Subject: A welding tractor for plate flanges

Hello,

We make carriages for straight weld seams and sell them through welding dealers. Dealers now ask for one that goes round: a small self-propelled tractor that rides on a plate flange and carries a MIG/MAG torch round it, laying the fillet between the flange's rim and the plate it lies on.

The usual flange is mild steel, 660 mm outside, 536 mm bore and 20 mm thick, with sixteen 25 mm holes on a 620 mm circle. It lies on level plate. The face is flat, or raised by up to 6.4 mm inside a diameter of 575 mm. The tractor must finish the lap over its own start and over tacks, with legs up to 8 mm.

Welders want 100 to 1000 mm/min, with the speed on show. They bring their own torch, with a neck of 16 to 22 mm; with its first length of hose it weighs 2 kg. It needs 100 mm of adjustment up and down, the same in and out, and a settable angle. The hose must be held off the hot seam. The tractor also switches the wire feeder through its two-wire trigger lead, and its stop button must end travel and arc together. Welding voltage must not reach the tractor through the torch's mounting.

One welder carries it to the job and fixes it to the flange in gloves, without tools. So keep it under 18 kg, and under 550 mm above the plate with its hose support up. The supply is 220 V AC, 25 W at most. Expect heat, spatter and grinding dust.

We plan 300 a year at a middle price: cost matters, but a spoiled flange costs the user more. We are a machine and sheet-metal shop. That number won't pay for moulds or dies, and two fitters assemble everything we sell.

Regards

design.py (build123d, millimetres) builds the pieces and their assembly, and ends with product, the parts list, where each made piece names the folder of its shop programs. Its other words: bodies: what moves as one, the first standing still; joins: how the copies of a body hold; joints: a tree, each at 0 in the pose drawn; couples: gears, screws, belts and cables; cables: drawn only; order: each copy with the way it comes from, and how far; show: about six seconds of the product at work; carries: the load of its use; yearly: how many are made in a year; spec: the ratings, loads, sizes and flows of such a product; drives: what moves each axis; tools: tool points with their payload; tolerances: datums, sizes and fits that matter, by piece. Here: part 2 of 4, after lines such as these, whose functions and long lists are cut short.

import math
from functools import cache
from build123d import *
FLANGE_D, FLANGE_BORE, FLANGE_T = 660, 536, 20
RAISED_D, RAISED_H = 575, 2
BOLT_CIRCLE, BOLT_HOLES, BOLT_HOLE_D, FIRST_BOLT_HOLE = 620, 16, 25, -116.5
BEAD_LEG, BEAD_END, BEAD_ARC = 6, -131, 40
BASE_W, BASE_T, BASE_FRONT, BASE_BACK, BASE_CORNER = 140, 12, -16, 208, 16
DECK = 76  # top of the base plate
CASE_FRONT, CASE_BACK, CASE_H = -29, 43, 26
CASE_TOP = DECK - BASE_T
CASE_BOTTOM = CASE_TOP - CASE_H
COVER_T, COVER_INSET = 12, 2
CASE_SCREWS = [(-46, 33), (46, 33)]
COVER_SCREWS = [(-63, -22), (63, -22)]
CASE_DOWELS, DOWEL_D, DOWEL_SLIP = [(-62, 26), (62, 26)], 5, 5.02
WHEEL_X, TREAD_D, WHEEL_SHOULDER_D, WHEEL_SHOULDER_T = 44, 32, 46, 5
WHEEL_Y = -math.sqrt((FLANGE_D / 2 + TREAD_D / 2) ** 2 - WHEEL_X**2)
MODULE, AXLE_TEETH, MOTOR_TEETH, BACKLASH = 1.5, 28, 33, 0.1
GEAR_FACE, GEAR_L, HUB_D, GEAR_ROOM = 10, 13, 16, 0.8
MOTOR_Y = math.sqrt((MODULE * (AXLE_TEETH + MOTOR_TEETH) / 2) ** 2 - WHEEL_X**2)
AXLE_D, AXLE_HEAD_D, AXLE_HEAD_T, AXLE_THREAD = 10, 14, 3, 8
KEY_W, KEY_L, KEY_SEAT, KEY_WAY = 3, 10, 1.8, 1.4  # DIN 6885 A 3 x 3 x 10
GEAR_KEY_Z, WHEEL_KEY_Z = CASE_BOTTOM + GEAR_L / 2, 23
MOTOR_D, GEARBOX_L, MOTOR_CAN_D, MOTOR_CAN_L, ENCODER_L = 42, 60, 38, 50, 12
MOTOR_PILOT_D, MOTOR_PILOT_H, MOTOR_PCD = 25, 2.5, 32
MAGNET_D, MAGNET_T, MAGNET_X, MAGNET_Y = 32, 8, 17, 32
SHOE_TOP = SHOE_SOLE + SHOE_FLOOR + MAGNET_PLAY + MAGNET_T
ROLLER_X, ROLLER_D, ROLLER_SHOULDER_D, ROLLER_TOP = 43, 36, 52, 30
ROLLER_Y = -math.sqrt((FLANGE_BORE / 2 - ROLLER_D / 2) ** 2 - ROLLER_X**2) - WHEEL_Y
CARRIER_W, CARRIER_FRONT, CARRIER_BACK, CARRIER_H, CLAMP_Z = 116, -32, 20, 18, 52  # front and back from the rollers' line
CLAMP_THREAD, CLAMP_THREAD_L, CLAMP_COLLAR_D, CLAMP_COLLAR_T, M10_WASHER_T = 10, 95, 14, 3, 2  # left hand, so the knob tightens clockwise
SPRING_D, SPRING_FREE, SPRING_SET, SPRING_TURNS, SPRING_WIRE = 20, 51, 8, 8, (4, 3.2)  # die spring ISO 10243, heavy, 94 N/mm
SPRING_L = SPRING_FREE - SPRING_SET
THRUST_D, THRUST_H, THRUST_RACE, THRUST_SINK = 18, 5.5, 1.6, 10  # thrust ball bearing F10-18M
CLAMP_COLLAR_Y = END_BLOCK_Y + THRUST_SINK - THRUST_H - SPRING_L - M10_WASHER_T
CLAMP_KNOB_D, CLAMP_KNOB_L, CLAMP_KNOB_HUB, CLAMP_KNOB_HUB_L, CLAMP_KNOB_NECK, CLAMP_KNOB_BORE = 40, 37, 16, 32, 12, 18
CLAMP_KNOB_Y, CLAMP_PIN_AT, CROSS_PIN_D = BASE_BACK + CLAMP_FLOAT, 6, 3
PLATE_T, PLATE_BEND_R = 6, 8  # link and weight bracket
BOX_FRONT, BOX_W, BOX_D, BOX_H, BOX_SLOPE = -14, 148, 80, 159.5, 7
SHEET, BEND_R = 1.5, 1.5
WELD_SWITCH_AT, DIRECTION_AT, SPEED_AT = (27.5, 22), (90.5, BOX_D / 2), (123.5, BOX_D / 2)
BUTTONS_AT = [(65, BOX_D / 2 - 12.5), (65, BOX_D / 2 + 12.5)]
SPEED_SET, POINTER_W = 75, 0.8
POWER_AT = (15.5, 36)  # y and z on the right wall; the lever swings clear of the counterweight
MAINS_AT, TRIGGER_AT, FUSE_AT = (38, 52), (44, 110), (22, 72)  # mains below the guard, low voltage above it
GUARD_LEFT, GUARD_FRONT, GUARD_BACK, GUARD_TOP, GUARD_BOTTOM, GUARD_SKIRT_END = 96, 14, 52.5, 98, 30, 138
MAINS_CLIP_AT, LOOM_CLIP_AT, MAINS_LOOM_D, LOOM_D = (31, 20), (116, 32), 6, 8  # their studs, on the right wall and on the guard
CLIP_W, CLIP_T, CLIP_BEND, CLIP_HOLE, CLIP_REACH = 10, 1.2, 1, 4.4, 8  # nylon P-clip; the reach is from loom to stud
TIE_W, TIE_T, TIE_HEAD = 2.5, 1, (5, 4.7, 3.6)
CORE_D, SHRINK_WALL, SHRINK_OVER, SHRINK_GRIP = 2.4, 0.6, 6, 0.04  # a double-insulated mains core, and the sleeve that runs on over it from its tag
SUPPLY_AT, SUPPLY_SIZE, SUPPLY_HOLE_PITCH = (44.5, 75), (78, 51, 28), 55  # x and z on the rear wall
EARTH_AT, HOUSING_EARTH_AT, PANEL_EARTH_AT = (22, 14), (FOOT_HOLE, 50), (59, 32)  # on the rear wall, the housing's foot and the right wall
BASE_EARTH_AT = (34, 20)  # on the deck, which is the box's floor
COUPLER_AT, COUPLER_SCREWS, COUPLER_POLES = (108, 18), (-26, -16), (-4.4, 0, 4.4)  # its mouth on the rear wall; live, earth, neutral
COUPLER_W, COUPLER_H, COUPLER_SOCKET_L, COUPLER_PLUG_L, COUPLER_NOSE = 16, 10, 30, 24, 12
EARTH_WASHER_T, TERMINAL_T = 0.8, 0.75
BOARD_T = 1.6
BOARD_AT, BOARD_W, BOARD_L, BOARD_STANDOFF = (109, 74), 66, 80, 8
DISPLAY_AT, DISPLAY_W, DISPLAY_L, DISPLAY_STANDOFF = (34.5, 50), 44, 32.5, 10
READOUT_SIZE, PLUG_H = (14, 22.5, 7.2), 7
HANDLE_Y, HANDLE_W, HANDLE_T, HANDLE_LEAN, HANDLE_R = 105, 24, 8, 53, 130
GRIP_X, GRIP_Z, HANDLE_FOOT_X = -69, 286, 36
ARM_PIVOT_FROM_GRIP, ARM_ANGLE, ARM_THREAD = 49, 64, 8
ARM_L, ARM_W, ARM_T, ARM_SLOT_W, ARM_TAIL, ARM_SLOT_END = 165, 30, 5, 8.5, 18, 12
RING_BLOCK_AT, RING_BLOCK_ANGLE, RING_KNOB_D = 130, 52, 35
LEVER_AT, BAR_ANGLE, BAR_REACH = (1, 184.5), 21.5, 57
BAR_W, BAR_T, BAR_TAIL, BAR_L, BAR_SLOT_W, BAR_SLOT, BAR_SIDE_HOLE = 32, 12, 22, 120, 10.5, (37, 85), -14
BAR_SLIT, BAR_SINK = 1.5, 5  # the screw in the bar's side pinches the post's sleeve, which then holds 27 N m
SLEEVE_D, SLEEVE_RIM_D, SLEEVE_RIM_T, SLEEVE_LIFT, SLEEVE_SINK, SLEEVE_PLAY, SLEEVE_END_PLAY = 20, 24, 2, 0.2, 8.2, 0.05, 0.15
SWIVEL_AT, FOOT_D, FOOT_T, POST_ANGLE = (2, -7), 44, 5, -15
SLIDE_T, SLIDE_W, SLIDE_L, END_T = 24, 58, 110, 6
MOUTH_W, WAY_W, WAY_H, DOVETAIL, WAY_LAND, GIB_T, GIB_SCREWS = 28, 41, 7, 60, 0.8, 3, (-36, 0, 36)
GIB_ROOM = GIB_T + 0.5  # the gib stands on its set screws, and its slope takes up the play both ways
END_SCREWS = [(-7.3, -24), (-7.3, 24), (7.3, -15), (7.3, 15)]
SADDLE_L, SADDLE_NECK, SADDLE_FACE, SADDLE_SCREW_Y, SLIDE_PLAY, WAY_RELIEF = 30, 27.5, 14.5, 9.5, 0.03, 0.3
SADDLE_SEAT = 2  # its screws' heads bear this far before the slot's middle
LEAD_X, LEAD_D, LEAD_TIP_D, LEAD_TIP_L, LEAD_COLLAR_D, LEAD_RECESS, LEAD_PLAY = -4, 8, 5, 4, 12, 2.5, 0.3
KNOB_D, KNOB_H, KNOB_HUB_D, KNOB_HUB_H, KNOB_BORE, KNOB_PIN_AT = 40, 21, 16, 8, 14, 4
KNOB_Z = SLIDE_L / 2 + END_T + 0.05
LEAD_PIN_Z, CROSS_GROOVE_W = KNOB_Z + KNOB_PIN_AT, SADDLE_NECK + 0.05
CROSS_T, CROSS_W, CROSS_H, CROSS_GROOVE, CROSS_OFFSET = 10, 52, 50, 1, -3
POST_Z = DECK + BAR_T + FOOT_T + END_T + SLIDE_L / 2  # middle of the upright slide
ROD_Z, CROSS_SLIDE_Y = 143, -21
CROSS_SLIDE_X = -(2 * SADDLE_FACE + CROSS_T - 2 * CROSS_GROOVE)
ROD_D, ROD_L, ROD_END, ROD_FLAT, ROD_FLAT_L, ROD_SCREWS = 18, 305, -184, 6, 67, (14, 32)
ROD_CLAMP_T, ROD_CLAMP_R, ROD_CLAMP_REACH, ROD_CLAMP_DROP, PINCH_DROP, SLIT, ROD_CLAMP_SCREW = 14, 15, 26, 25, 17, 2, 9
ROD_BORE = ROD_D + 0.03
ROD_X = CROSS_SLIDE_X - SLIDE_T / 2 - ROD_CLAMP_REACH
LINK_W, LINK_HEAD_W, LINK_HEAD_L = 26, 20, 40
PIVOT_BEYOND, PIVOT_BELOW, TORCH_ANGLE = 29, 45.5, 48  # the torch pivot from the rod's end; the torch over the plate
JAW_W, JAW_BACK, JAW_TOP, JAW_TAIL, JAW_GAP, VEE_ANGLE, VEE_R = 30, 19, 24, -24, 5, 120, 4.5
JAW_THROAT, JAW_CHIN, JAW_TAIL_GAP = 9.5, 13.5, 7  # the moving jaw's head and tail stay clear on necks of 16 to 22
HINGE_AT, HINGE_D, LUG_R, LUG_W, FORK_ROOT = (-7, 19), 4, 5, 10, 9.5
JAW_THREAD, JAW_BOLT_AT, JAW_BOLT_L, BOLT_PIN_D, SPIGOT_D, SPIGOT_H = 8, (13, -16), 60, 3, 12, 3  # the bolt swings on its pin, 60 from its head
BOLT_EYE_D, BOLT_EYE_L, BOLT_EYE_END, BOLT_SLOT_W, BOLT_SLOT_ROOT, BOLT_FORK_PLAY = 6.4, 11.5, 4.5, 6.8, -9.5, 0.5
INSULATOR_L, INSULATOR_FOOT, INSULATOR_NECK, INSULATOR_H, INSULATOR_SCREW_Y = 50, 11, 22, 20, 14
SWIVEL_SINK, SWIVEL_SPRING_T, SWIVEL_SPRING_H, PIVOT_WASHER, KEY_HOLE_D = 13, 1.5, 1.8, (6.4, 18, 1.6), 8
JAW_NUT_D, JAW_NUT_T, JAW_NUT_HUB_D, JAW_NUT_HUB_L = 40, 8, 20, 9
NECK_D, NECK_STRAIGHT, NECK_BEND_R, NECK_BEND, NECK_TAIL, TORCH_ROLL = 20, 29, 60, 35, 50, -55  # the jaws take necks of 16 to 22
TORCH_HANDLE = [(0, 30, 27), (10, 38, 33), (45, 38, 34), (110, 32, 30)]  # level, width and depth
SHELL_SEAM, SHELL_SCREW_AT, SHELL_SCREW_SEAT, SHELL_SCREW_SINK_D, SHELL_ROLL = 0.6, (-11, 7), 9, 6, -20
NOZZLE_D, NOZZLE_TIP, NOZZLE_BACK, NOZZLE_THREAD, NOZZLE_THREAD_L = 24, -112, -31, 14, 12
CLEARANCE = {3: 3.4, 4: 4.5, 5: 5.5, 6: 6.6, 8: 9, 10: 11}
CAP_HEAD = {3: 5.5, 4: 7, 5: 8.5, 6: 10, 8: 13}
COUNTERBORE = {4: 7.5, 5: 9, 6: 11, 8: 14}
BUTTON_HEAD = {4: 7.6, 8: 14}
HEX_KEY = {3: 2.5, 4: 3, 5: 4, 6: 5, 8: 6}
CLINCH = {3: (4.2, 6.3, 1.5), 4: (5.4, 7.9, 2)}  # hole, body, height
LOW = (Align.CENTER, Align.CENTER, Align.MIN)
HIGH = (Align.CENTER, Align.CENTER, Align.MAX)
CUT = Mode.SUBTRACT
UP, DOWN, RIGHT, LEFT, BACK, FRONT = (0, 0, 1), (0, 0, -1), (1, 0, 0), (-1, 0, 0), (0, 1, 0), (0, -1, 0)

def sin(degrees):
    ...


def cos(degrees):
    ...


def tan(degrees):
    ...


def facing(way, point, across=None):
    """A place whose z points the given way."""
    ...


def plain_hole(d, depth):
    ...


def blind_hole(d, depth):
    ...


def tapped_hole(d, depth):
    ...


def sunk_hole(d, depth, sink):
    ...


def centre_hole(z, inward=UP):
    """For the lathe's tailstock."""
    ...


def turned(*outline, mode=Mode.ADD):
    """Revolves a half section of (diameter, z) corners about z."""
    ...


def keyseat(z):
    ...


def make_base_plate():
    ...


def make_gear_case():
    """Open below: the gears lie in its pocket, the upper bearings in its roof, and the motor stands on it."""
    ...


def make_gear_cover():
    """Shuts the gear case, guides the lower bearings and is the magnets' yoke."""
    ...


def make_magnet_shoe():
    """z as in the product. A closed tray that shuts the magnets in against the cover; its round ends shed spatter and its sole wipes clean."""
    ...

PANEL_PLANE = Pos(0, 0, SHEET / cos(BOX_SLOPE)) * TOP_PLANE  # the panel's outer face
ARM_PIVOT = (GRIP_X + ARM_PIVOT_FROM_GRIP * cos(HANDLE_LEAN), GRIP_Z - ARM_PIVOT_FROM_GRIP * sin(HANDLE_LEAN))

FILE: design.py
# ================================================================ swing bar and slides
@cache
def make_swing_bar():
    """Origin under the post's swivel; the slit tail is its clamp."""
    with BuildPart() as bar:
        with BuildSketch():
            with Locations((BAR_L / 2 - BAR_TAIL, 0)):
                RectangleRounded(BAR_L, BAR_W, 1)
            with Locations((sum(BAR_SLOT) / 2, 0)):
                SlotCenterToCenter(BAR_SLOT[1] - BAR_SLOT[0], BAR_SLOT_W, mode=CUT)
            Circle(SLEEVE_D / 2, mode=CUT)
            Rectangle(BAR_TAIL, BAR_SLIT, align=(Align.MAX, Align.CENTER), mode=CUT)
        extrude(amount=BAR_T)
        with Locations(facing(DOWN, (0, 0, 0))):
            plain_hole(SLEEVE_RIM_D + 0.5, SLEEVE_LIFT + SLEEVE_RIM_T + SLEEVE_END_PLAY)
        with Locations(facing(FRONT, (BAR_SIDE_HOLE, -BAR_W / 2, BAR_T / 2))):
            sunk_hole(5, BAR_W / 2, BAR_SINK)
            plain_hole(5, BAR_W)
    return bar.part


@cache
def make_swivel_sleeve():
    """z as in the swing bar. Screwed fast under the post's foot, it turns in the bar, and its rim keeps the post on."""
    d, rim = SLEEVE_D - SLEEVE_PLAY, SLEEVE_LIFT + SLEEVE_RIM_T
    with BuildPart() as sleeve:
        turned((COUNTERBORE[8], SLEEVE_LIFT), (SLEEVE_RIM_D, SLEEVE_LIFT), (SLEEVE_RIM_D, rim), (d, rim), (d, BAR_T - 0.4), (d - 0.8, BAR_T),
               (8.1, BAR_T), (8.1, SLEEVE_SINK), (COUNTERBORE[8], SLEEVE_SINK))
    return sleeve.part


WAY_FLOOR = WAY_H / 2


def flank(x):
    """Half the dovetail's width at a level of its slide."""
    return WAY_W / 2 - (WAY_FLOOR - x) / tan(DOVETAIL)


@cache
def make_slide_body():
    """A dovetail way, open toward -x, with room for the gib on +y."""
    lip, room = WAY_FLOOR - (WAY_W - MOUTH_W) / 2 * tan(DOVETAIL), WAY_W / 2 + GIB_ROOM
    with BuildPart() as body:
        with BuildSketch():
            Rectangle(SLIDE_T, SLIDE_W)
            Rectangle(SLIDE_T, MOUTH_W, align=(Align.MAX, Align.CENTER), mode=CUT)
            Polygon((lip, -MOUTH_W / 2), (WAY_FLOOR, -WAY_W / 2), (WAY_FLOOR, room), (-WAY_FLOOR, room), (-WAY_FLOOR, 0), align=None, mode=CUT)
        extrude(amount=SLIDE_L / 2, both=True)
        with Locations(*[facing((0, 0, way), (x, y, way * SLIDE_L / 2)) for x, y in END_SCREWS for way in (-1, 1)]):
            tapped_hole(4, 9.5)
        with Locations(*[facing(BACK, (0, SLIDE_W / 2, z)) for z in GIB_SCREWS]):
            plain_hole(4, (SLIDE_W - WAY_W) / 2)
        with Locations(*[facing(LEFT, (WAY_FLOOR, s * ROD_CLAMP_SCREW, 0)) for s in (-1, 1)]):
            sunk_hole(5, SLIDE_T / 2, 5.3)  # for the rod clamp
    return body.part


def end_plate(extra=0):
    """A slide's end plate on z = 0, with its four sunk screws."""
    Box(SLIDE_T, SLIDE_W, END_T, align=LOW)
    with Locations(*[(x, y, END_T + extra) for x, y in END_SCREWS]):
        sunk_hole(4, END_T + extra, 4 + extra)


def tip_bearing():
    with Locations(facing(DOWN, (LEAD_X, 0, 0))):
        plain_hole(LEAD_TIP_D, LEAD_TIP_L + 0.5)


@cache
def make_end_plate():
    with BuildPart() as plate:
        end_plate()
        tip_bearing()
    return plate.part


@cache
def make_knob_plate():
    with BuildPart() as plate:
        end_plate()
        with Locations(facing(DOWN, (LEAD_X, 0, 0))):
            plain_hole(LEAD_D, END_T)
            plain_hole(LEAD_COLLAR_D + 1, LEAD_RECESS)
    return plate.part


@cache
def make_post_foot():
    """The upright slide's lower end plate, drawn foot up, with the disc that swivels on the bar."""
    with BuildPart() as foot:
        with BuildSketch(Plane.XY.offset(END_T)):
            with Locations((SWIVEL_AT[0], -SWIVEL_AT[1])):
                Circle(FOOT_D / 2)
            with Locations((-SLIDE_T / 2, 0)):
                Rectangle(FOOT_D, 2 * SLIDE_W, align=(Align.MAX, Align.CENTER), mode=CUT)  # the cross plate passes here
        extrude(amount=FOOT_T)
        end_plate(FOOT_T)
        tip_bearing()
        with Locations((SWIVEL_AT[0], -SWIVEL_AT[1], END_T + FOOT_T)):
            plain_hole(8, END_T + FOOT_T)
    return foot.part


@cache
def make_saddle():
    """Runs on the dovetail's floor and is the lead screw's nut."""
    heel, top = WAY_FLOOR - WAY_LAND, WAY_RELIEF - WAY_FLOOR
    wing = [(x, flank(level) - SLIDE_PLAY / 2) for x, level in ((WAY_FLOOR, heel), (heel, heel), (top, top))]
    with BuildPart() as saddle:
        with BuildSketch():
            Polygon(*wing, *[(x, -y) for x, y in wing[::-1]], align=None)
            Rectangle(SADDLE_FACE, SADDLE_NECK, align=(Align.MAX, Align.CENTER))
            with Locations((LEAD_X, 0)):
                Circle(LEAD_D / 2, mode=CUT)
        extrude(amount=SADDLE_L / 2, both=True)
        with Locations(*[facing(RIGHT, (WAY_FLOOR, s * SADDLE_SCREW_Y, 0)) for s in (-1, 1)]):
            sunk_hole(5, SLIDE_T, WAY_FLOOR + SADDLE_SEAT)
    return saddle.part


@cache
def make_gib():
    """Placed as in its slide body: a wedge between the saddle's flank and the roof of its room."""
    foot, nose, back = WAY_FLOOR - WAY_RELIEF, WAY_LAND - WAY_FLOOR, WAY_W / 2 + GIB_T
    with BuildPart() as gib:
        with BuildSketch():
            Polygon((foot, flank(foot)), (foot, back), (-WAY_FLOOR, back), (-WAY_FLOOR, flank(nose)), (nose, flank(nose)), align=None)
        extrude(amount=SLIDE_L / 2 - 0.2, both=True)
    return gib.part


@cache
def make_lead_screw():
    """z as in its slide. Collar and knob hold it in the knob plate."""
    half, d, journal, tip = SLIDE_L / 2, LEAD_D, LEAD_D - 0.05, LEAD_TIP_D - 0.1
    ends, collar, end = half - LEAD_PLAY, half + LEAD_RECESS - 0.05, half + END_T + KNOB_BORE - 1
    with BuildPart() as screw:
        turned((0, -half - LEAD_TIP_L), (tip - 0.6, -half - LEAD_TIP_L), (tip, -half - LEAD_TIP_L + 0.3), (tip, -ends), (d - 1.6, -ends), (d, 0.8 - ends),
               (d, half - 2.2), (6.3, half - 2.2), (6.3, half + LEAD_PLAY), (LEAD_COLLAR_D, half + LEAD_PLAY), (LEAD_COLLAR_D, collar), (journal, collar),
               (journal, end - 0.5), (journal - 1, end), (0, end))
        centre_hole(-half - LEAD_TIP_L)
        with Locations(facing(RIGHT, (d / 2, 0, LEAD_PIN_Z))):
            plain_hole(CROSS_PIN_D, d)
    return screw.part


@cache
def make_cross_plate():
    """Its two grooves set the saddles square to each other."""
    with BuildPart() as plate:
        Box(CROSS_T, CROSS_W, CROSS_H)
        with Locations((CROSS_T / 2, -CROSS_OFFSET, 0)):
            Box(2 * CROSS_GROOVE, CROSS_GROOVE_W, CROSS_H, mode=CUT)
        with Locations((-CROSS_T / 2, 0, 0)):
            Box(2 * CROSS_GROOVE, CROSS_W, CROSS_GROOVE_W, mode=CUT)
        with Locations(*[facing(RIGHT, (CROSS_T / 2, *at)) for s in (-1, 1) for at in ((s * SADDLE_SCREW_Y - CROSS_OFFSET, 0), (0, s * SADDLE_SCREW_Y))]):
            plain_hole(5, CROSS_T)
    return plate.part


# ================================================================ rod and torch clamp
@cache
def make_rod_clamp():
    """The rod lies along z; the lever draws the slit shut."""
    with BuildPart() as clamp:
        with BuildSketch() as side:
            with Locations((-ROD_CLAMP_R, ROD_CLAMP_R)):
                Rectangle(ROD_CLAMP_R + ROD_CLAMP_REACH, ROD_CLAMP_R + ROD_CLAMP_DROP, align=(Align.MIN, Align.MAX))
            fillet(side.vertices().group_by(Axis.X)[0].sort_by(Axis.Y)[-1], ROD_CLAMP_R)
            Circle(ROD_BORE / 2, mode=CUT)
            Rectangle(SLIT, ROD_CLAMP_DROP, align=(Align.CENTER, Align.MAX), mode=CUT)
        extrude(amount=ROD_CLAMP_T / 2, both=True)
        with Locations(facing(LEFT, (-ROD_CLAMP_R, -PINCH_DROP, 0))):
            tapped_hole(6, 27)
            plain_hole(CLEARANCE[6], ROD_CLAMP_R)
        with Locations(*[facing(RIGHT, (ROD_CLAMP_REACH, s * ROD_CLAMP_SCREW, 0)) for s in (-1, 1)]):
            tapped_hole(5, 10.5)
    return clamp.part


@cache
def make_torch_rod():
    with BuildPart() as rod:
        Cylinder(ROD_D / 2, ROD_L, align=LOW)
        chamfer(rod.edges().filter_by(GeomType.CIRCLE), 1)
        with Locations((-ROD_FLAT, 0, 0)):
            Box(ROD_D, ROD_D, ROD_FLAT_L, align=(Align.MAX, Align.CENTER, Align.MIN), mode=CUT)
        with Locations(*[facing(LEFT, (-ROD_FLAT, 0, z)) for z in ROD_SCREWS]):
            plain_hole(5, ROD_D)
    return rod.part


@cache
def make_link():
    """Origin at the rod's end, x along the rod; the leg drops square to the torch."""
    leg = Pos(-PIVOT_BEYOND, -PIVOT_BELOW) * Rot(0, 0, 90 - TORCH_ANGLE)
    with BuildPart() as link:
        with BuildSketch() as side:
            ends = [(leg * Pos(-INSULATOR_L / 2, s * LINK_W / 2)).position for s in (-1, 1)]
            under, over = [(end.X + (s * LINK_HEAD_W / 2 - end.Y) * tan(TORCH_ANGLE), s * LINK_HEAD_W / 2) for end, s in zip(ends, (-1, 1))]
            Polygon((ends[0].X, ends[0].Y), under, (LINK_HEAD_L, -LINK_HEAD_W / 2), (LINK_HEAD_L, LINK_HEAD_W / 2), over, (ends[1].X, ends[1].Y), align=None)
            fillet(side.vertices(), 2)
            with Locations(*[(x, 0) for x in ROD_SCREWS], *[leg * Pos(s * INSULATOR_SCREW_Y, 0) for s in (-1, 1)]):
                Circle(CLEARANCE[5] / 2, mode=CUT)
            with Locations(leg):
                Circle(KEY_HOLE_D / 2, mode=CUT)  # the key reaches the work angle's screw here
        extrude(amount=PLATE_T)
    return link.part


@cache
def make_insulator():
    """Stands on the link with z = 0; it keeps the welding voltage off the carriage, and the jaws swivel on its neck."""
    with BuildPart() as insulator:
        Box(JAW_W, INSULATOR_L, INSULATOR_FOOT, align=LOW)
        Box(JAW_W, INSULATOR_NECK, INSULATOR_H, align=LOW)
        with Locations((0, 0, INSULATOR_H)):
            plain_hole(SPIGOT_D, SPIGOT_H + 0.3)
            plain_hole(CLEARANCE[6], INSULATOR_H)
        with Locations(facing(DOWN, (0, 0, 0))):
            plain_hole(PIVOT_WASHER[1] + 0.5, SWIVEL_SINK)
        with Locations(*[(0, s * INSULATOR_SCREW_Y, INSULATOR_FOOT) for s in (-1, 1)]):
            plain_hole(5, INSULATOR_FOOT)
    return insulator.part


# The vees mirror each other about the line from the hinge to the torch, so that all four flanks bear on a neck of any size.
VEE_TILT = math.degrees(math.atan2(-HINGE_AT[0], HINGE_AT[1]))
VEE_APEX = Vector(cos(VEE_TILT), sin(VEE_TILT)) * NECK_D / 2 / sin(VEE_ANGLE / 2)


def on_vee(side, upper, x=None, y=None):
    """The point at x, or at y, on a flank of the fixed (side 1) or the moving jaw's vee (side -1)."""
    apex, slope = VEE_APEX * side, tan(VEE_TILT + (-1 if upper else 1) * side * VEE_ANGLE / 2)
    return (x, apex.Y + (x - apex.X) * slope) if y is None else (apex.X + (y - apex.Y) / slope, y)


@cache
def make_fixed_jaw():
    """The torch lies along z."""
    lug, apex = HINGE_AT[1] - LUG_R, (VEE_APEX.X, VEE_APEX.Y)
    with BuildPart() as jaw:
        with BuildSketch() as side:
            root = on_vee(1, True, y=lug)
            Polygon(on_vee(1, False, y=JAW_TAIL), (JAW_BACK, JAW_TAIL), (JAW_BACK, JAW_TOP), (HINGE_AT[0], JAW_TOP), (HINGE_AT[0], lug), root, apex, align=None)
            fillet([v for v in side.vertices() if min(math.dist((v.X, v.Y), p) for p in (root, apex)) < 0.01], VEE_R)
            with Locations(HINGE_AT):
                Circle(LUG_R)
                Circle((HINGE_D + 0.1) / 2, mode=CUT)
            with Locations(JAW_BOLT_AT):
                Circle(BOLT_PIN_D / 2, mode=CUT)
        extrude(amount=JAW_W / 2, both=True)
        with Locations(*[(1.5, 0, s * (JAW_W + LUG_W) / 2) for s in (-1, 1)]):
            Box(JAW_W, 3 * JAW_TOP, JAW_W, align=(Align.MAX, Align.CENTER, Align.CENTER), mode=CUT)
        with Locations((0, BOLT_SLOT_ROOT, 0)):
            Box(2 * JAW_BACK, JAW_TOP, BOLT_SLOT_W, align=(Align.CENTER, Align.MAX, Align.CENTER), mode=CUT)  # the bolt swings in here
        with Locations(facing(RIGHT, (JAW_BACK + SPIGOT_H, 0, 0))):
            Cylinder((SPIGOT_D - 0.1) / 2, SPIGOT_H, align=HIGH)
            plain_hole(6, JAW_BACK)
    return jaw.part


@cache
def make_moving_jaw():
    apex, throat = (-VEE_APEX.X, -VEE_APEX.Y), on_vee(-1, True, y=JAW_THROAT)
    with BuildPart() as jaw:
        with BuildSketch() as side:
            Polygon((-JAW_BACK, JAW_TAIL), (-JAW_TAIL_GAP, JAW_TAIL), on_vee(-1, False, x=-JAW_GAP), apex, throat, (-1, JAW_CHIN), (-1, JAW_TOP), (-11, JAW_TOP), (-JAW_BACK, 9), align=None)
            fillet([v for v in side.vertices() if min(math.dist((v.X, v.Y), p) for p in (apex, throat)) < 0.01], VEE_R)
            with Locations(HINGE_AT):
                Circle(HINGE_D / 2, mode=CUT)
        extrude(amount=JAW_W / 2, both=True)
        with BuildSketch(Plane.YZ):  # the fork for the lug, and the one for the bolt
            with Locations((JAW_TOP, 0)):
                RectangleRounded(2 * (JAW_TOP - FORK_ROOT), LUG_W + 0.2, 3.1)
            with Locations((JAW_TAIL, 0)):
                SlotCenterToCenter(2 * (JAW_BOLT_AT[1] - JAW_TAIL + BOLT_FORK_PLAY), CLEARANCE[8])
        extrude(amount=-JAW_BACK, mode=CUT)
    return jaw.part


@cache
def make_jaw_bolt():
    """A swing bolt about its eye, threaded up to its head; the eye's end passes through the nut."""
    d, head, top = JAW_THREAD, CAP_HEAD[JAW_THREAD], JAW_BOLT_L + JAW_THREAD
    with BuildPart() as bolt:
        turned((0, -BOLT_EYE_END), (BOLT_EYE_D - 0.8, -BOLT_EYE_END), (BOLT_EYE_D, 0.4 - BOLT_EYE_END), (BOLT_EYE_D, BOLT_EYE_L), (d, BOLT_EYE_L + 0.8), (d, JAW_BOLT_L - 2.5),
               (6.3, JAW_BOLT_L - 2.5), (6.3, JAW_BOLT_L), (head, JAW_BOLT_L), (head, top - 0.8), (head - 1.6, top), (0, top))
        centre_hole(-BOLT_EYE_END)
        with Locations(facing(RIGHT, (d / 2, 0, 0))):
            plain_hole(BOLT_PIN_D + 0.1, d)
        with Locations((0, 0, top)):
            blind_hole(HEX_KEY[d], 5)
            add(hex_socket(HEX_KEY[d], 4), mode=CUT)
    return bolt.part


@cache
def make_jaw_nut():
    hub, top = JAW_NUT_HUB_L, JAW_NUT_HUB_L + JAW_NUT_T
    with BuildPart() as nut:
        turned((JAW_THREAD, 0), (JAW_NUT_HUB_D - 1, 0), (JAW_NUT_HUB_D, 0.5), (JAW_NUT_HUB_D, hub), (JAW_NUT_D - 2, hub), (JAW_NUT_D, hub + 1),
               (JAW_NUT_D, top - 1), (JAW_NUT_D - 2, top), (JAW_THREAD, top))  # the rim is knurled
    return nut.part


# ================================================================ standard parts
def hex_socket(across, depth):
    with BuildSketch() as socket:
        RegularPolygon(across / 2, 6, major_radius=False)
    return extrude(socket.sketch, amount=-depth, mode=Mode.PRIVATE)


def shank(d, length):
    return [(0, -length), (0.8 * d, -length), (d, 0.1 * d - length), (d, 0)]


@cache
def make_cap_screw(d, length):
    with BuildPart() as screw:
        turned(*shank(d, length), (CAP_HEAD[d], 0), (CAP_HEAD[d], 0.9 * d), (CAP_HEAD[d] - 0.2 * d, d), (0, d))
        with Locations((0, 0, d)):
            add(hex_socket(HEX_KEY[d], 0.55 * d), mode=CUT)
    return screw.part


@cache
def make_button_screw(d, length):
    head, high = BUTTON_HEAD[d], 0.55 * d
    with BuildPart() as screw:
        turned(*shank(d, length), (head, 0), (head, 0.15 * high), (0.9 * head, 0.4 * high), (0.7 * head, 0.75 * high), (0.45 * head, high), (0, high))
        with Locations((0, 0, high)):
            add(hex_socket(0.625 * d, 0.6 * high), mode=CUT)
    return screw.part


@cache
def make_pan_screw(length):
    """ISO 7045 M3."""
    with BuildPart() as screw:
        turned(*shank(3, length), (5.6, 0), (5.6, 1.1), (4.6, 1.9), (3.2, 2.4), (0, 2.4))
        with Locations((0, 0, 2.4), Location((0, 0, 2.4), (0, 0, 90))):
            Box(3, 0.7, 1.4, align=HIGH, mode=CUT)
    return screw.part


@cache
def make_set_screw(d, length):
    with BuildPart() as screw:
        turned(*shank(d, length), (0, 0))
        add(hex_socket(d / 2, d / 2), mode=CUT)
    return screw.part


@cache
def make_nut(d, across, high):
    with BuildPart() as nut:
        with BuildSketch():
            RegularPolygon(across / 2, 6, major_radius=False)
            Circle(d / 2, mode=CUT)
        extrude(amount=high)
    return nut.part


@cache
def make_dome_nut():
    """DIN 1587 M10."""
    with BuildPart() as nut:
        with BuildSketch():
            RegularPolygon(8, 6, major_radius=False)
        extrude(amount=8)
        Cylinder(7.6, 20, align=LOW)
        fillet(nut.edges().group_by(Axis.Z)[-1], 7.3)
        Cylinder(5, 12, align=LOW, mode=CUT)
    return nut.part


@cache
def make_ring(bore, outside, high):
    """A washer or a bush."""
    with BuildPart() as ring:
        turned((bore, 0), (outside, 0), (outside, high), (bore, high))
    return ring.part


@cache
def make_dowel(d, length):
    with BuildPart() as pin:
        Cylinder(d / 2, length, align=LOW)
        chamfer(pin.edges().filter_by(GeomType.CIRCLE), 0.4)
    return pin.part


@cache
def make_spring_pin(d, length):
    """ISO 8752, about its middle."""
    with BuildPart() as pin:
        Cylinder(d / 2, length)
        Cylinder(0.3 * d, length, mode=CUT)
        Box(0.4, d, length, align=(Align.CENTER, Align.MAX, Align.CENTER), mode=CUT)
    return pin.part


@cache
def make_key():
    with BuildPart() as key:
        with BuildSketch():
            SlotOverall(KEY_L, KEY_W)
        extrude(amount=KEY_W)
    return key.part


@cache
def make_inner_ring(bore, _outside, width, shoulder):
    return make_ring(bore, shoulder, width)


@cache
def make_outer_ring(bore, outside, width, shoulder):
    """With its balls and seals, which lie a little below the rings' faces."""
    inside, land = shoulder + 0.1, outside - (outside - bore) / 4
    with BuildPart() as ring:
        turned((inside, 0.3), (land, 0.3), (land, 0), (outside, 0), (outside, width), (land, width), (land, width - 0.3), (inside, width - 0.3))
    return ring.part


@cache
def make_thrust_race():
    """The thrust bearing's turning race, with its balls and cage."""
    balls = THRUST_H - THRUST_RACE
    with BuildPart() as race:
        turned((CLAMP_THREAD, 0), (THRUST_D, 0), (THRUST_D, THRUST_RACE), (THRUST_D - 1.5, THRUST_RACE), (THRUST_D - 1.5, balls),
               (CLAMP_THREAD + 1.5, balls), (CLAMP_THREAD + 1.5, THRUST_RACE), (CLAMP_THREAD, THRUST_RACE))
    return race.part


@cache
def make_magnet():
    with BuildPart() as magnet:
        Cylinder(MAGNET_D / 2, MAGNET_T, align=LOW)
    return magnet.part


@cache
def make_circlip(inside, outside, t, gap):
    with BuildPart() as clip:
        with BuildSketch():
            Circle(outside / 2)
            Circle(inside / 2, mode=CUT)
            Rectangle(gap, outside, align=(Align.CENTER, Align.MAX), mode=CUT)
        extrude(amount=t)
    return clip.part


@cache
def make_disc_spring(outside, inside, t, high):
    """DIN 2093, as pressed to its fitted height."""
    with BuildPart() as disc:
        turned((outside, 0), (outside, t), (inside, high), (inside, high - t))
    return disc.part


@cache
def make_clamp_spring():
    """As pressed to its fitted length, with both ends ground flat."""
    (wide, high), pitch = SPRING_WIRE, SPRING_L / SPRING_TURNS
    r = (SPRING_D - 0.8 - wide) / 2
    with BuildPart() as spring:
        with BuildLine() as coil:
            Helix(pitch, SPRING_L + pitch / 2, r, center=(0, 0, -pitch / 4))
        with BuildSketch(Plane.XZ), Locations((r, -pitch / 4)):
            Rectangle(wide, high)
        sweep(path=coil.line, is_frenet=True)
        Box(SPRING_D, SPRING_D, SPRING_L, align=LOW, mode=Mode.INTERSECT)
    return spring.part


@cache
def make_clinch_nut(d):
    hole, body, high = CLINCH[d]
    with BuildPart() as nut:
        turned((d, -0.9), (hole, -0.9), (hole, 0), (body, 0), (body, high), (d, high))
    return nut.part


@cache
def make_standoff(length):
    with BuildPart() as post:
        Cylinder(CLINCH[3][0] / 2, length, align=LOW)
        Cylinder(1.5, length, align=LOW, mode=CUT)
    return post.part


@cache
def make_weld_bush():
    with BuildPart() as bush:
        turned((0, 0), (6, 0), (6, 1), (5, 1), (5, DISPLAY_STANDOFF), (3, DISPLAY_STANDOFF), (3, DISPLAY_STANDOFF - 6), (0, DISPLAY_STANDOFF - 6))
    return bush.part


@cache
def make_clinch_stud():
    with BuildPart() as stud:
        turned((0, 0), (4, 0), (4, 11.5), (3.1, 12), (0, 12))
    return stud.part


@cache
def make_ring_terminal():
    with BuildPart() as terminal:
        with BuildSketch():
            Circle(4)
            Rectangle(8, 3.3, align=(Align.MIN, Align.CENTER))
            Circle(4.3 / 2, mode=CUT)
        extrude(amount=TERMINAL_T)
        with Locations(facing(RIGHT, (7, 0, 2.15))):
            Cylinder(2.15, 10, align=LOW)
    return terminal.part


@cache
def make_cable_clip(d):
    """Origin under its screw hole; the loom runs along y."""
    r, b, end = (d + CLIP_T) / 2, CLIP_BEND + CLIP_T / 2, CLIP_W / 2  # to the middle of the band
    x, z, upper = -d / 2 - CLIP_REACH, r + CLIP_T / 2, 1.5 * CLIP_T + 0.2
    fall = math.degrees(math.asin((z - upper - b) / (r + b)))
    knee = x + (r + b) * cos(fall)
    with BuildPart() as clip:
        with BuildLine(Plane.XZ) as band:
            Line((end, CLIP_T / 2), (x, CLIP_T / 2))
            CenterArc((x, z), r, -90, -270 - fall)
            CenterArc((knee, upper + b), b, 180 - fall, 90 + fall)
            Line((knee, upper), (end, upper))
        with BuildSketch(Plane((end, 0, CLIP_T / 2), x_dir=BACK, z_dir=LEFT)):
            Rectangle(CLIP_W, CLIP_T)
        sweep(path=band.line)
        Cylinder(CLIP_HOLE / 2, d, mode=CUT)
        fillet(clip.edges().filter_by(Axis.Z).group_by(Axis.X)[-1], 0.4 * CLIP_W)
    return clip.part


@cache
def make_cable_tie(d):
    """Round a loom along z, with its tail cut off."""
    with BuildPart() as tie:
        Cylinder(d / 2 + TIE_T, TIE_W)
        with Locations(facing(RIGHT, (d / 2, 0, 0), BACK)):
            Box(*TIE_HEAD, align=LOW)
        Cylinder(d / 2, TIE_W, mode=CUT)
    return tie.part


@cache
def make_tag_sleeve(thick, wide, length):
    """As shrunk on a flat tag, whose tip lies on z = 0."""
    with BuildPart() as sleeve:
        with BuildSketch(Plane.XY.offset(-length)):
            RectangleRounded(CORE_D + 2 * SHRINK_WALL, wide + 2 * SHRINK_WALL, 1.5)
        extrude(amount=length + SHRINK_OVER)
        Box(thick - SHRINK_GRIP, wide - SHRINK_GRIP, length, align=HIGH, mode=CUT)
        Cylinder(CORE_D / 2, SHRINK_OVER, align=LOW, mode=CUT)
    return sleeve.part


# ================================================================ bought units
MOTOR_SCREWS = [(MOTOR_PCD / 2 * cos(a), MOTOR_PCD / 2 * sin(a)) for a in (45, 135, 225, 315)]
MOTOR_SHAFT_L = CASE_H - 0.2

@cache
def make_gear_motor():
    """Planetary gearbox, motor and encoder; the front face lies on z = 0."""
    can = GEARBOX_L + MOTOR_CAN_L
    with BuildPart() as motor:
        turned((12.2, 9), (12.2, -MOTOR_PILOT_H), (MOTOR_PILOT_D, -MOTOR_PILOT_H), (MOTOR_PILOT_D, 0), (MOTOR_D - 1, 0), (MOTOR_D, 0.5), (MOTOR_D, GEARBOX_L),
               (MOTOR_CAN_D, GEARBOX_L), (MOTOR_CAN_D, can - 1), (MOTOR_CAN_D - 3, can), (MOTOR_CAN_D - 3, can + ENCODER_L), (0, can + ENCODER_L), (0, 9))
        with Locations(*[facing(DOWN, (x, y, 0)) for x, y in MOTOR_SCREWS]):
            plain_hole(4, 9)
        with Locations((0, 8, can + ENCODER_L)):
            Box(15, 5, 4, align=LOW)  # six-way plug
    return motor.part


@cache
def make_motor_shaft():
    shoulder = GEAR_L - CASE_H
    with BuildPart() as shaft:
        turned((0, -MOTOR_SHAFT_L), (AXLE_D - 0.8, -MOTOR_SHAFT_L), (AXLE_D, 0.4 - MOTOR_SHAFT_L), (AXLE_D, shoulder), (12, shoulder), (12, 9), (0, 9))
        keyseat(GEAR_KEY_Z - CASE_TOP)
        with Locations(facing(DOWN, (0, 0, -MOTOR_SHAFT_L))):
            plain_hole(4, 10)
    return shaft.part


SUPPLY_TERMINALS = [(SUPPLY_SIZE[0] / 2 - 1, -18.7 + 7.62 * k, 10) for k in range(5)]  # L, N, earth, minus, plus


@cache
def make_power_supply():
    """Enclosed 24 V supply on its base; the leads go in at +x, under the terminals' cover."""
    length, width, high = SUPPLY_SIZE
    with BuildPart() as supply:
        with Locations((-7, 0, 0)):
            Box(length - 14, width, high, align=LOW)
        Box(length, width, 1.5, align=LOW)
        with Locations((length / 2 - 7, SUPPLY_TERMINALS[2][1])):
            Box(14, 39.6, 19, align=LOW)
        with Locations(*SUPPLY_TERMINALS):
            Box(1, 6, 5, align=(Align.MIN, Align.CENTER, Align.CENTER), mode=CUT)
        with Locations((-7, 0, high)), GridLocations(8, 8, 6, 4):
            plain_hole(5, 1)
        with Locations(*[facing(DOWN, (s * SUPPLY_HOLE_PITCH / 2, 0, 0)) for s in (-1, 1)]):
            plain_hole(3, 3)
    return supply.part


TOGGLE_BUSH, TOGGLE_PIVOT, TOGGLE_TIP = 10, 6, 23  # over the panel's outer face
TOGGLE_THROW, TOGGLE_TAG, FUSE_TAG, SOCKET_PIN = 13, (0.8, 4.8, 7), (0.6, 3, 5), (2.4, 5)
POWER_TAGS = [(x, y) for x in (9.5, -9.5) for y in (5.25, -5.25)]  # live and neutral in, then out


def toggle_switch(width, tilt, terminals):
    """The panel's outer face lies on z = 0; the lever swings along x."""
    with BuildPart() as switch:
        with Locations((0, 0, -SHEET)):
            Box(29, width, 20, align=HIGH)
            Cylinder(6, SHEET + TOGGLE_BUSH, align=LOW)
        with Locations(*[(x, y, -SHEET - 20) for x, y in terminals]):
            Box(*TOGGLE_TAG, align=HIGH)
        with Locations(Location((0, 0, TOGGLE_PIVOT), (0, tilt, 0))):
            Cylinder(2.4, TOGGLE_TIP - TOGGLE_PIVOT, align=LOW)
    return switch.part


@cache
def make_weld_switch():
    return toggle_switch(17.5, -TOGGLE_THROW, [(-9.5, 0), (0, 0)])


@cache
def make_direction_switch():
    return toggle_switch(17.5, 0, [(-9.5, 0), (0, 0), (9.5, 0)])


@cache
def make_power_switch():
    return toggle_switch(19, -TOGGLE_THROW, POWER_TAGS)


@cache
def make_boot(tilt):
    """Rubber boot with the switch's nut moulded in."""
    lever = Location((0, 0, TOGGLE_PIVOT), (0, tilt, 0))
    with BuildPart() as boot:
        turned((0, 0), (22, 0), (22, 2.5), (18.5, 3.5), (18, 8), (14, 11.5), (0, 13))
        with Locations(lever):
            Cylinder(4.3, TOGGLE_TIP - TOGGLE_PIVOT + 1, align=LOW)
        with Locations(lever * Pos(0, 0, TOGGLE_TIP - TOGGLE_PIVOT + 1)):
            Cone(4.3, 2.6, 2, align=LOW)
        Cylinder(6, TOGGLE_BUSH + 0.3, align=LOW, mode=CUT)
        with Locations(lever):
            Cylinder(3.3, TOGGLE_TIP - TOGGLE_PIVOT + 0.3, align=LOW, mode=CUT)
    return boot.part


@cache
def make_push_button():
    with BuildPart() as button:
        turned((0, -17), (10, -17), (10, -11), (12, -11), (12, 0), (17, 0), (17, 11), (15.5, 12.5), (11.5, 12.5), (11.5, 16), (10, 17), (0, 17))
        with Locations((-2.5, 0, -17), (2.5, 0, -17)):
            Box(0.6, 2.8, 5, align=HIGH)
    return button.part


@cache
def make_potentiometer():
    with BuildPart() as pot:
        turned((0, -10), (16.5, -10), (16.5, -SHEET), (7, -SHEET), (7, 5.5), (6.05, 5.5), (6.05, -5), (0, -5))
        with Locations((-7, 0, -5)):
            Box(10, 13, 1.2, align=(Align.MAX, Align.CENTER, Align.CENTER))  # the three lugs on their wafer
    return pot.part


@cache
def make_potentiometer_shaft():
    with BuildPart() as shaft:
        turned((0, -5), (6, -5), (6, 15), (0, 15))
        with Locations((1.5, 0, 7)):
            Box(3, 6, 8, align=(Align.MIN, Align.CENTER, Align.MIN), mode=CUT)
    return shaft.part


@cache
def make_speed_knob():
    with BuildPart() as knob:
        with BuildSketch(Plane.XY.offset(3)):
            Circle(10)
            with PolarLocations(15, 7):
                Circle(6, mode=CUT)
        extrude(amount=14)
        turned((0, 3), (21, 3), (21, 6), (17, 7), (17, 17), (14, 18), (0, 18))
        with BuildSketch(Plane.XZ):  # the pointer, which the dial is read by
            Polygon((-6, 18), (-6, 17.5), (-7, 17.5), (-8.4, 16.6), (-9.6, 16.6), (-9.6, 3), (-11, 3), (-11, 18), align=None)
        extrude(amount=POINTER_W / 2, both=True, mode=CUT)
        Cylinder(3.7, 7, align=LOW, mode=CUT)
        with BuildSketch():
            Circle(3)
            with Locations((1.5, 0)):
                Rectangle(3, 6, align=(Align.MIN, Align.CENTER), mode=CUT)
        extrude(amount=15, mode=CUT)
    return knob.part


@cache
def make_knob_cap():
    with BuildPart() as cap:
        turned((0, 18), (12, 18), (12, 18.3), (0, 18.6))
    return cap.part


@cache
def make_readout():
    with BuildPart() as readout:
        Box(*READOUT_SIZE, align=LOW)
    return readout.part


@cache
def make_socket(d, flange, front, back, pins):
    """GX panel socket; the panel's back lies on z = 0."""
    with BuildPart() as socket:
        turned((0, -back), (d, -back), (d, -2.5), (flange, -2.5), (flange, 0), (d, 0), (d, front), (d - 3, front), (d - 3, 1), (0, 1))
        with Locations((0, 0, -back - SOCKET_PIN[1])), PolarLocations(0.26 * d, pins):
            Cylinder(SOCKET_PIN[0] / 2, back + front + 3, align=LOW)
    return socket.part


@cache
def make_mains_plug():
    """GX20 cable plug, from its socket's panel."""
    with BuildPart() as plug:
        turned((0, 1), (16.7, 1), (16.7, 13), (20, 13), (20, 4.5), (23.5, 4.5), (23.5, 16.6), (21, 16.6), (21, 35), (14, 38), (14, 46), (0, 46))
        with Locations((0, 0, 42.5)):
            Box(21, 5, 5)  # the cable clamp
        with Locations((0, 0, 13)), PolarLocations(0.26 * 20, 3):
            plain_hole(2.5, 12)
    return plug.part


def coupler_nose(play):
    """Its cut corner lets the plug in one way only."""
    with BuildSketch(Plane.YZ) as nose:
        with Locations((0, COUPLER_H / 2)):
            Rectangle(COUPLER_W - 3 - play, COUPLER_H - 3 - play)
        chamfer(nose.vertices().group_by(Axis.Y)[0].sort_by(Axis.X)[0], 2)
    return extrude(nose.sketch, amount=-COUPLER_NOSE, mode=Mode.PRIVATE)


@cache
def make_coupler_socket():
    """Stands on z = 0, with its mouth toward +x."""
    with BuildPart() as socket:
        Box(COUPLER_SOCKET_L, COUPLER_W, COUPLER_H, align=(Align.MAX, Align.CENTER, Align.MIN))
        add(coupler_nose(0), mode=CUT)
        with BuildSketch(Plane.XZ):
            Polygon((-5, COUPLER_H), (-2, COUPLER_H), (-5, COUPLER_H + 0.7), align=None)  # the latch's catch
        extrude(amount=2.5, both=True)
        with Locations(*[facing(DOWN, (x, 0, 0)) for x in COUPLER_SCREWS]):
            plain_hole(3, 6)
    return socket.part


@cache
def make_coupler_plug():
    """Placed as its socket."""
    top = COUPLER_H
    with BuildPart() as plug:
        with Locations((0, 0, top / 2)):
            Box(COUPLER_PLUG_L, COUPLER_W, top - 1, align=(Align.MIN, Align.CENTER, Align.CENTER))
        add(coupler_nose(0.2))
        with BuildSketch(Plane.XZ):
            Polygon((12, top - 1), (12, top + 1.8), (-8, top + 1.8), (-8, top + 0.8), (-5.05, top + 0.1), (-5.05, top + 0.8), (9, top + 0.8), (9, top - 1), align=None)  # the latch
        extrude(amount=2.5, both=True)
    return plug.part


@cache
def make_fuse_holder():
    with BuildPart() as holder:
        turned((0, -27), (10, -27), (10, -12), (12, -12), (12, 0), (15, 0), (15, 2.5), (13, 2.5), (12, 10), (0, 10))
        with Locations((-3, 0, -27), (3, 0, -27)):
            Box(*FUSE_TAG, align=HIGH)
    return holder.part


def star_grip(d, lobes, scoop_r, scoop_depth):
    with BuildSketch(Plane.XY.offset(KNOB_HUB_H)) as star:
        Circle(d / 2)
        with PolarLocations(d / 2 + scoop_r - scoop_depth, lobes):
            Circle(scoop_r, mode=CUT)
        fillet([v for v in star.vertices() if abs(math.hypot(v.X, v.Y) - d / 2) < 0.01], 2.5)
    extrude(star.sketch, amount=KNOB_H - KNOB_HUB_H)
    turned((d + 2, KNOB_H - 3), (d + 2, KNOB_H), (d - 14, KNOB_H), mode=CUT)
    Cylinder(KNOB_HUB_D / 2, KNOB_HUB_H, align=LOW)


@cache
def make_clamp_knob_hub():
    """Pinned to the screw; a ball clutch in the knob drives it."""
    with BuildPart() as hub:
        Cylinder(CLAMP_KNOB_HUB / 2, CLAMP_KNOB_HUB_L, align=LOW)
        Cylinder(CLAMP_THREAD / 2, CLAMP_KNOB_BORE, align=LOW, mode=CUT)
        with Locations(facing(RIGHT, (CLAMP_KNOB_HUB / 2, 0, CLAMP_PIN_AT))):
            plain_hole(CROSS_PIN_D, CLAMP_KNOB_HUB)
    return hub.part


@cache
def make_clamp_knob():
    """Placed as its hub; the rim is knurled."""
    near, far = CLAMP_KNOB_NECK, CLAMP_KNOB_L
    with BuildPart() as knob:
        turned((CLAMP_KNOB_HUB, near), (CLAMP_KNOB_D - 2, near), (CLAMP_KNOB_D, near + 1), (CLAMP_KNOB_D, far - 1), (CLAMP_KNOB_D - 2, far), (0, far), (0, CLAMP_KNOB_HUB_L), (CLAMP_KNOB_HUB, CLAMP_KNOB_HUB_L))
    return knob.part


@cache
def make_slide_knob():
    with BuildPart() as knob:
        star_grip(KNOB_D, 6, 9, 2.8)
        Cylinder(LEAD_D / 2, KNOB_BORE, align=LOW, mode=CUT)
        with Locations(facing(RIGHT, (KNOB_HUB_D / 2, 0, KNOB_PIN_AT))):
            plain_hole(CROSS_PIN_D, KNOB_HUB_D)
    return knob.part


@cache
def make_ring_knob():
    with BuildPart() as knob:
        star_grip(RING_KNOB_D, 5, 16, 2.8)
        turned(*shank(8, 16), (0, 0))
    return knob.part


@cache
def make_clamping_lever(d, stud, length, hub, collar, seat, hub_h, tip_h):
    """Its collar presses on z = 0; the arm points along x."""
    with BuildPart() as lever:
        for x, z, wide, deep in [(0, 0.72 * hub_h, 0.7, 0.5), (length, tip_h - 0.18 * hub, 0.6, 0.34)]:
            with BuildSketch(Plane.YZ.offset(x)), Locations((0, z)):
                RectangleRounded(wide * hub, deep * hub, 0.1 * hub)
        loft()
        turned(*shank(d, stud), (collar, 0), (collar, seat), (hub, seat), (0.92 * hub, hub_h - 1.5), (0.8 * hub, hub_h), (0.45 * hub, hub_h), (0.45 * hub, hub_h + 1.5), (0, hub_h + 1.5))
    return lever.part


# ================================================================ the user's torch and work
NECK_END = Pos(NECK_BEND_R, 0, NECK_STRAIGHT) * Rot(0, NECK_BEND, 0) * Pos(-NECK_BEND_R, 0, NECK_TAIL)


@cache
def make_torch_neck():
    with BuildPart() as neck:
        with BuildSketch(Plane.XY.offset(NECK_STRAIGHT)):
            Circle(NECK_D / 2)
        revolve(axis=Axis((NECK_BEND_R, 0, NECK_STRAIGHT), BACK), revolution_arc=NECK_BEND)
        with Locations((0, 0, NOZZLE_BACK)):
            Cylinder(NECK_D / 2, NECK_STRAIGHT - NOZZLE_BACK, align=LOW)
            Cylinder(NOZZLE_THREAD / 2, NOZZLE_THREAD_L, align=HIGH)
        with Locations(NECK_END):
            Cylinder(NECK_D / 2, NECK_TAIL, align=HIGH)
    return neck.part


@cache
def make_torch_nozzle():
    with BuildPart() as nozzle:
        turned((0, NOZZLE_TIP - 12), (1.2, NOZZLE_TIP - 12), (1.2, NOZZLE_TIP + 1), (6, NOZZLE_TIP + 3), (6, NOZZLE_TIP + 20), (16, NOZZLE_TIP + 20), (16, NOZZLE_TIP), (19, NOZZLE_TIP),
               (NOZZLE_D, NOZZLE_TIP + 22), (NOZZLE_D, NOZZLE_BACK - 2), (NOZZLE_D - 2, NOZZLE_BACK), (0, NOZZLE_BACK))  # with contact tip and wire
        with Locations((0, 0, NOZZLE_BACK)):
            plain_hole(NOZZLE_THREAD, NOZZLE_THREAD_L + 2)
    return nozzle.part


@cache
def make_torch_handle():
    """Two shells, screwed together at the nose."""
    with BuildPart() as handle:
        for z, wide, deep in TORCH_HANDLE:
            with BuildSketch(Plane.XY.offset(z)):
                RectangleRounded(wide, deep, 0.4 * deep)
        loft(ruled=True)
        side = [(wide / 2 - SHELL_SEAM, z) for z, wide, _ in TORCH_HANDLE]
        with BuildSketch(Plane.XZ):
            Rectangle(2 * TORCH_HANDLE[1][1], TORCH_HANDLE[-1][0], align=(Align.CENTER, Align.MIN))
            Polygon(*side, *[(-x, z) for x, z in side[::-1]], align=None, mode=CUT)
        extrude(amount=SHELL_SEAM / 2, both=True, mode=CUT)
        with Locations(*[facing((0, s, 0), (SHELL_SCREW_AT[0], s * SHELL_SCREW_SEAT, SHELL_SCREW_AT[1])) for s in (-1, 1)]):
            Cylinder(SHELL_SCREW_SINK_D / 2, NECK_D, align=LOW, mode=CUT)
    return handle.part


@cache
def make_flange():
    with BuildPart() as flange:
        turned((FLANGE_BORE, 0), (FLANGE_D, 0), (FLANGE_D, FLANGE_T), (RAISED_D + 2 * RAISED_H, FLANGE_T), (RAISED_D, FLANGE_T + RAISED_H), (FLANGE_BORE, FLANGE_T + RAISED_H))
        with Locations((0, 0, FLANGE_T)), PolarLocations(BOLT_CIRCLE / 2, BOLT_HOLES, FIRST_BOLT_HOLE):
            plain_hole(BOLT_HOLE_D, FLANGE_T)
    return flange.part


@cache
def make_bead():
    with BuildPart() as bead:
        with BuildSketch(Plane.XZ):
            Polygon((FLANGE_D / 2, 0), (FLANGE_D / 2 + BEAD_LEG, 0), (FLANGE_D / 2, BEAD_LEG), align=None)
        revolve(axis=Axis.Z, revolution_arc=BEAD_ARC)
    return bead.part


# ================================================================ where things stand
CARRIAGE = Pos(0, WHEEL_Y, 0)
BOX = CARRIAGE * Pos(-BASE_W / 2, BOX_FRONT, DECK)
PANEL = BOX * PANEL_PLANE
MOTOR = CARRIAGE * Pos(0, MOTOR_Y, CASE_TOP)
CARRIER = CARRIAGE * Pos(0, ROLLER_Y, CLAMP_Z)
ROLLERS = [CARRIAGE * Pos(s * ROLLER_X, ROLLER_Y, 0) for s in (-1, 1)]
CLAMP = CARRIAGE * facing(BACK, (0, CLAMP_COLLAR_Y, CLAMP_Z), RIGHT)
THRUST = CLAMP * Pos(0, 0, M10_WASHER_T + SPRING_L)
CLAMP_KNOB = CLAMP * Pos(0, 0, CLAMP_KNOB_Y - CLAMP_COLLAR_Y)
GRIP = CARRIAGE * facing(BACK, (GRIP_X, HANDLE_Y + HANDLE_T, GRIP_Z), RIGHT)
ARM = CARRIAGE * facing(FRONT, (ARM_PIVOT[0], HANDLE_Y + HANDLE_T, ARM_PIVOT[1]), RIGHT) * Rot(0, 0, ARM_ANGLE)
RING_BLOCK = ARM * Pos(RING_BLOCK_AT, 0, -ARM_T) * Rot(0, 0, RING_BLOCK_ANGLE - ARM_ANGLE)
LEVER = CARRIAGE * Pos(*LEVER_AT, DECK + BAR_T)
BAR = CARRIAGE * Pos(*LEVER_AT, DECK) * Rot(0, 0, BAR_ANGLE) * Pos(-BAR_REACH, 0, 0)
POST = BAR * Rot(0, 0, POST_ANGLE - BAR_ANGLE) * Pos(-SWIVEL_AT[0], -SWIVEL_AT[1], -DECK)
HEIGHT_SLIDE = POST * Pos(0, 0, POST_Z)
CROSS_SLIDE = POST * facing(BACK, (CROSS_SLIDE_X, CROSS_SLIDE_Y, ROD_Z), LEFT)
SLIDES = [HEIGHT_SLIDE, CROSS_SLIDE]
SLIDE_BODIES = [HEIGHT_SLIDE, CROSS_SLIDE * Rot(180, 0, 0)]  # the cross slide's gib lies below, out of the spatter
SADDLES = [HEIGHT_SLIDE * Pos(0, 0, ROD_Z - POST_Z), CROSS_SLIDE * Pos(0, 0, CROSS_OFFSET - CROSS_SLIDE_Y)]
KNOBS = [slide * Pos(LEAD_X, 0, KNOB_Z) for slide in SLIDES]
ROD_CLAMP = POST * facing(FRONT, (ROD_X, CROSS_SLIDE_Y, ROD_Z), RIGHT)
ROD = POST * facing(BACK, (ROD_X, ROD_END, ROD_Z), RIGHT)
LINK = POST * facing(RIGHT, (ROD_X - ROD_FLAT - PLATE_T, ROD_END, ROD_Z), BACK)
JAWS = POST * Pos(ROD_X - ROD_FLAT - PLATE_T - INSULATOR_H - JAW_BACK, ROD_END - PIVOT_BEYOND, ROD_Z - PIVOT_BELOW) * Rot(90 - TORCH_ANGLE, 0, 0)
INSULATOR = JAWS * facing(LEFT, (JAW_BACK + INSULATOR_H, 0, 0), UP)
SWIVEL = JAWS * facing(RIGHT, (JAW_BACK + INSULATOR_H - SWIVEL_SINK, 0, 0))
JAW_BOLT = JAWS * facing(LEFT, (*JAW_BOLT_AT, 0), UP)
JAW_NUT = JAW_BOLT * Pos(0, 0, JAW_BOLT_AT[0] + JAW_BACK)
LINK_SCREWS = [*[LINK * facing(DOWN, (x, 0, 0)) for x in ROD_SCREWS], *[INSULATOR * facing(DOWN, (0, s * INSULATOR_SCREW_Y, -PLATE_T)) for s in (-1, 1)]]
TORCH = JAWS * Rot(0, 0, TORCH_ROLL)
SUPPLY = BOX * facing(FRONT, (SUPPLY_AT[0], BOX_D - SHEET, SUPPLY_AT[1]), DOWN)
COUPLER = BOX * facing(FRONT, (COUPLER_AT[0], BOX_D - SHEET, COUPLER_AT[1]), RIGHT)
BOARD = BOX * facing(FRONT, (BOARD_AT[0], BOX_D - BOARD_STANDOFF, BOARD_AT[1]), RIGHT)
DISPLAY = PANEL * Pos(*DISPLAY_AT, -SHEET - DISPLAY_STANDOFF - BOARD_T)
EARTHS = [BOX * facing(FRONT, (EARTH_AT[0], BOX_D, EARTH_AT[1]), RIGHT), BOX * Pos(*HOUSING_EARTH_AT), BOX * facing(LEFT, (BOX_W + SHEET, *PANEL_EARTH_AT), FRONT)]
BASE_EARTH = BOX * facing(UP, (*BASE_EARTH_AT, 0), BACK)
EARTH_SEATS = [*[earth * Pos(0, 0, SHEET) for earth in EARTHS], BASE_EARTH]
POWER, MAINS, TRIGGER, FUSE = [BOX * facing(RIGHT, (BOX_W + SHEET, *at), UP) for at in (POWER_AT, MAINS_AT, TRIGGER_AT, FUSE_AT)]
WELD_SWITCH, DIRECTION, SPEED = PANEL * Pos(*WELD_SWITCH_AT), PANEL * Pos(*DIRECTION_AT) * Rot(0, 0, 90), PANEL * Pos(*SPEED_AT)
SPEED_SHAFT = SPEED * Rot(0, 0, SPEED_SET)
BUTTONS = [PANEL * Pos(*at) for at in BUTTONS_AT]
CLIPS = [BOX * facing(LEFT, (BOX_W, *MAINS_CLIP_AT), UP), BOX * facing(UP, (*LOOM_CLIP_AT, GUARD_TOP), BACK)]
CLIP_H = 2 * CLIP_T + 0.2


def tag(place, x, y, z):
    """A terminal's tip behind its part; its z points out along the lead."""
    return place * facing(DOWN, (x, y, z), RIGHT)


TOGGLE_TAG_Z = -SHEET - 20 - TOGGLE_TAG[2]
INLET_PINS = [tag(MAINS * Rot(0, 0, a), 5.2, 0, -15) for a in (0, 120, 240)]  # live, earth, neutral
FUSE_TAGS = [tag(FUSE, x, 0, -32) for x in (-3, 3)]
SWITCH_TAGS = [tag(POWER, x, y, TOGGLE_TAG_Z) for x, y in POWER_TAGS]

# The corners of the two looms, in the box. Each goes through its clip and then makes a loop that lets the panel stand 100 off the box.
MAINS_X, MAINS_Z = BOX_W - CLIP_T - MAINS_LOOM_D / 2, MAINS_CLIP_AT[1] - CLIP_REACH - MAINS_LOOM_D / 2
LOOM_Y, LOOM_Z = LOOM_CLIP_AT[1] - CLIP_REACH - LOOM_D / 2, GUARD_TOP + CLIP_T + LOOM_D / 2
MAINS_LOOM = [Vector(x, y, MAINS_Z) for x, y in ((107, 18), (MAINS_X, 18), (MAINS_X, 45), (102, 41), (102, 60), (141, 58), (141, 73))]
LOOM = [Vector(98, LOOM_Y, LOOM_Z), Vector(139, LOOM_Y, LOOM_Z), Vector(139, LOOM_Y, 128), Vector(114, LOOM_Y, 128), Vector(114, 56, 128)]
SUPPLY_LOOM_Y, SUPPLY_LOOM_Z = 63, 15  # live and neutral, tied together under the supply


def tie_on(loom, leg, share, head):
    a, b = loom[leg:leg + 2]
    return BOX * facing(b - a, a + (b - a) * share, head)


MAINS_TIES = [tie_on(MAINS_LOOM, 2, 0.6, UP), tie_on(MAINS_LOOM, 4, 0.5, UP), BOX * facing(LEFT, (48, SUPPLY_LOOM_Y, SUPPLY_LOOM_Z), FRONT)]
LOOM_TIES = [tie_on(LOOM, 1, 0.5, FRONT), tie_on(LOOM, 3, 0.35, RIGHT)]


def meshed(x):
    """An axle's place, turned so that its gear meshes with the motor's."""
    toward = math.degrees(math.atan2(-MOTOR_Y, x))
    return CARRIAGE * Pos(x, 0, 0) * Rot(0, 0, toward + 180 - (180 - toward * MOTOR_TEETH) / AXLE_TEETH)


def key_at(z):
    return facing(RIGHT, (AXLE_D / 2 - KEY_SEAT, 0, z), UP)


AXLES = [meshed(-WHEEL_X), meshed(WHEEL_X)]

if __name__ == "__main__":
    assembly = Compound(children=[
        Pos(0, 0, 0) * make_flange(),  # Flange-1
        Rot(0, 0, BEAD_END - BEAD_ARC) * make_bead(),  # Weld bead-1
        CARRIAGE * Pos(0, 0, CASE_TOP) * make_base_plate(),  # Base plate-1
        CARRIAGE * Pos(0, 0, CASE_BOTTOM) * make_gear_case(),  # Gear case-1
        CARRIAGE * Pos(0, 0, CASE_BOTTOM) * make_gear_cover(),  # Gear cover-1
        *[CARRIAGE * Pos(x, y, CASE_BOTTOM - 8) * make_dowel(DOWEL_D, 16) for x, y in CASE_DOWELS],  # Case dowel
        *[CARRIAGE * facing(DOWN, (x, y, CASE_BOTTOM - COVER_T + 6.5)) * make_cap_screw(6, 40) for x, y in CASE_SCREWS],  # Case screw
        *[CARRIAGE * facing(DOWN, (x, y, CASE_BOTTOM - COVER_T)) * make_cap_screw(4, 20) for x, y in COVER_SCREWS],  # Cover screw
        CARRIAGE * make_magnet_shoe(),  # Magnet shoe-1
        *[CARRIAGE * Pos(s * MAGNET_X, MAGNET_Y, SHOE_TOP - MAGNET_T) * make_magnet() for s in (-1, 1)],  # Magnet
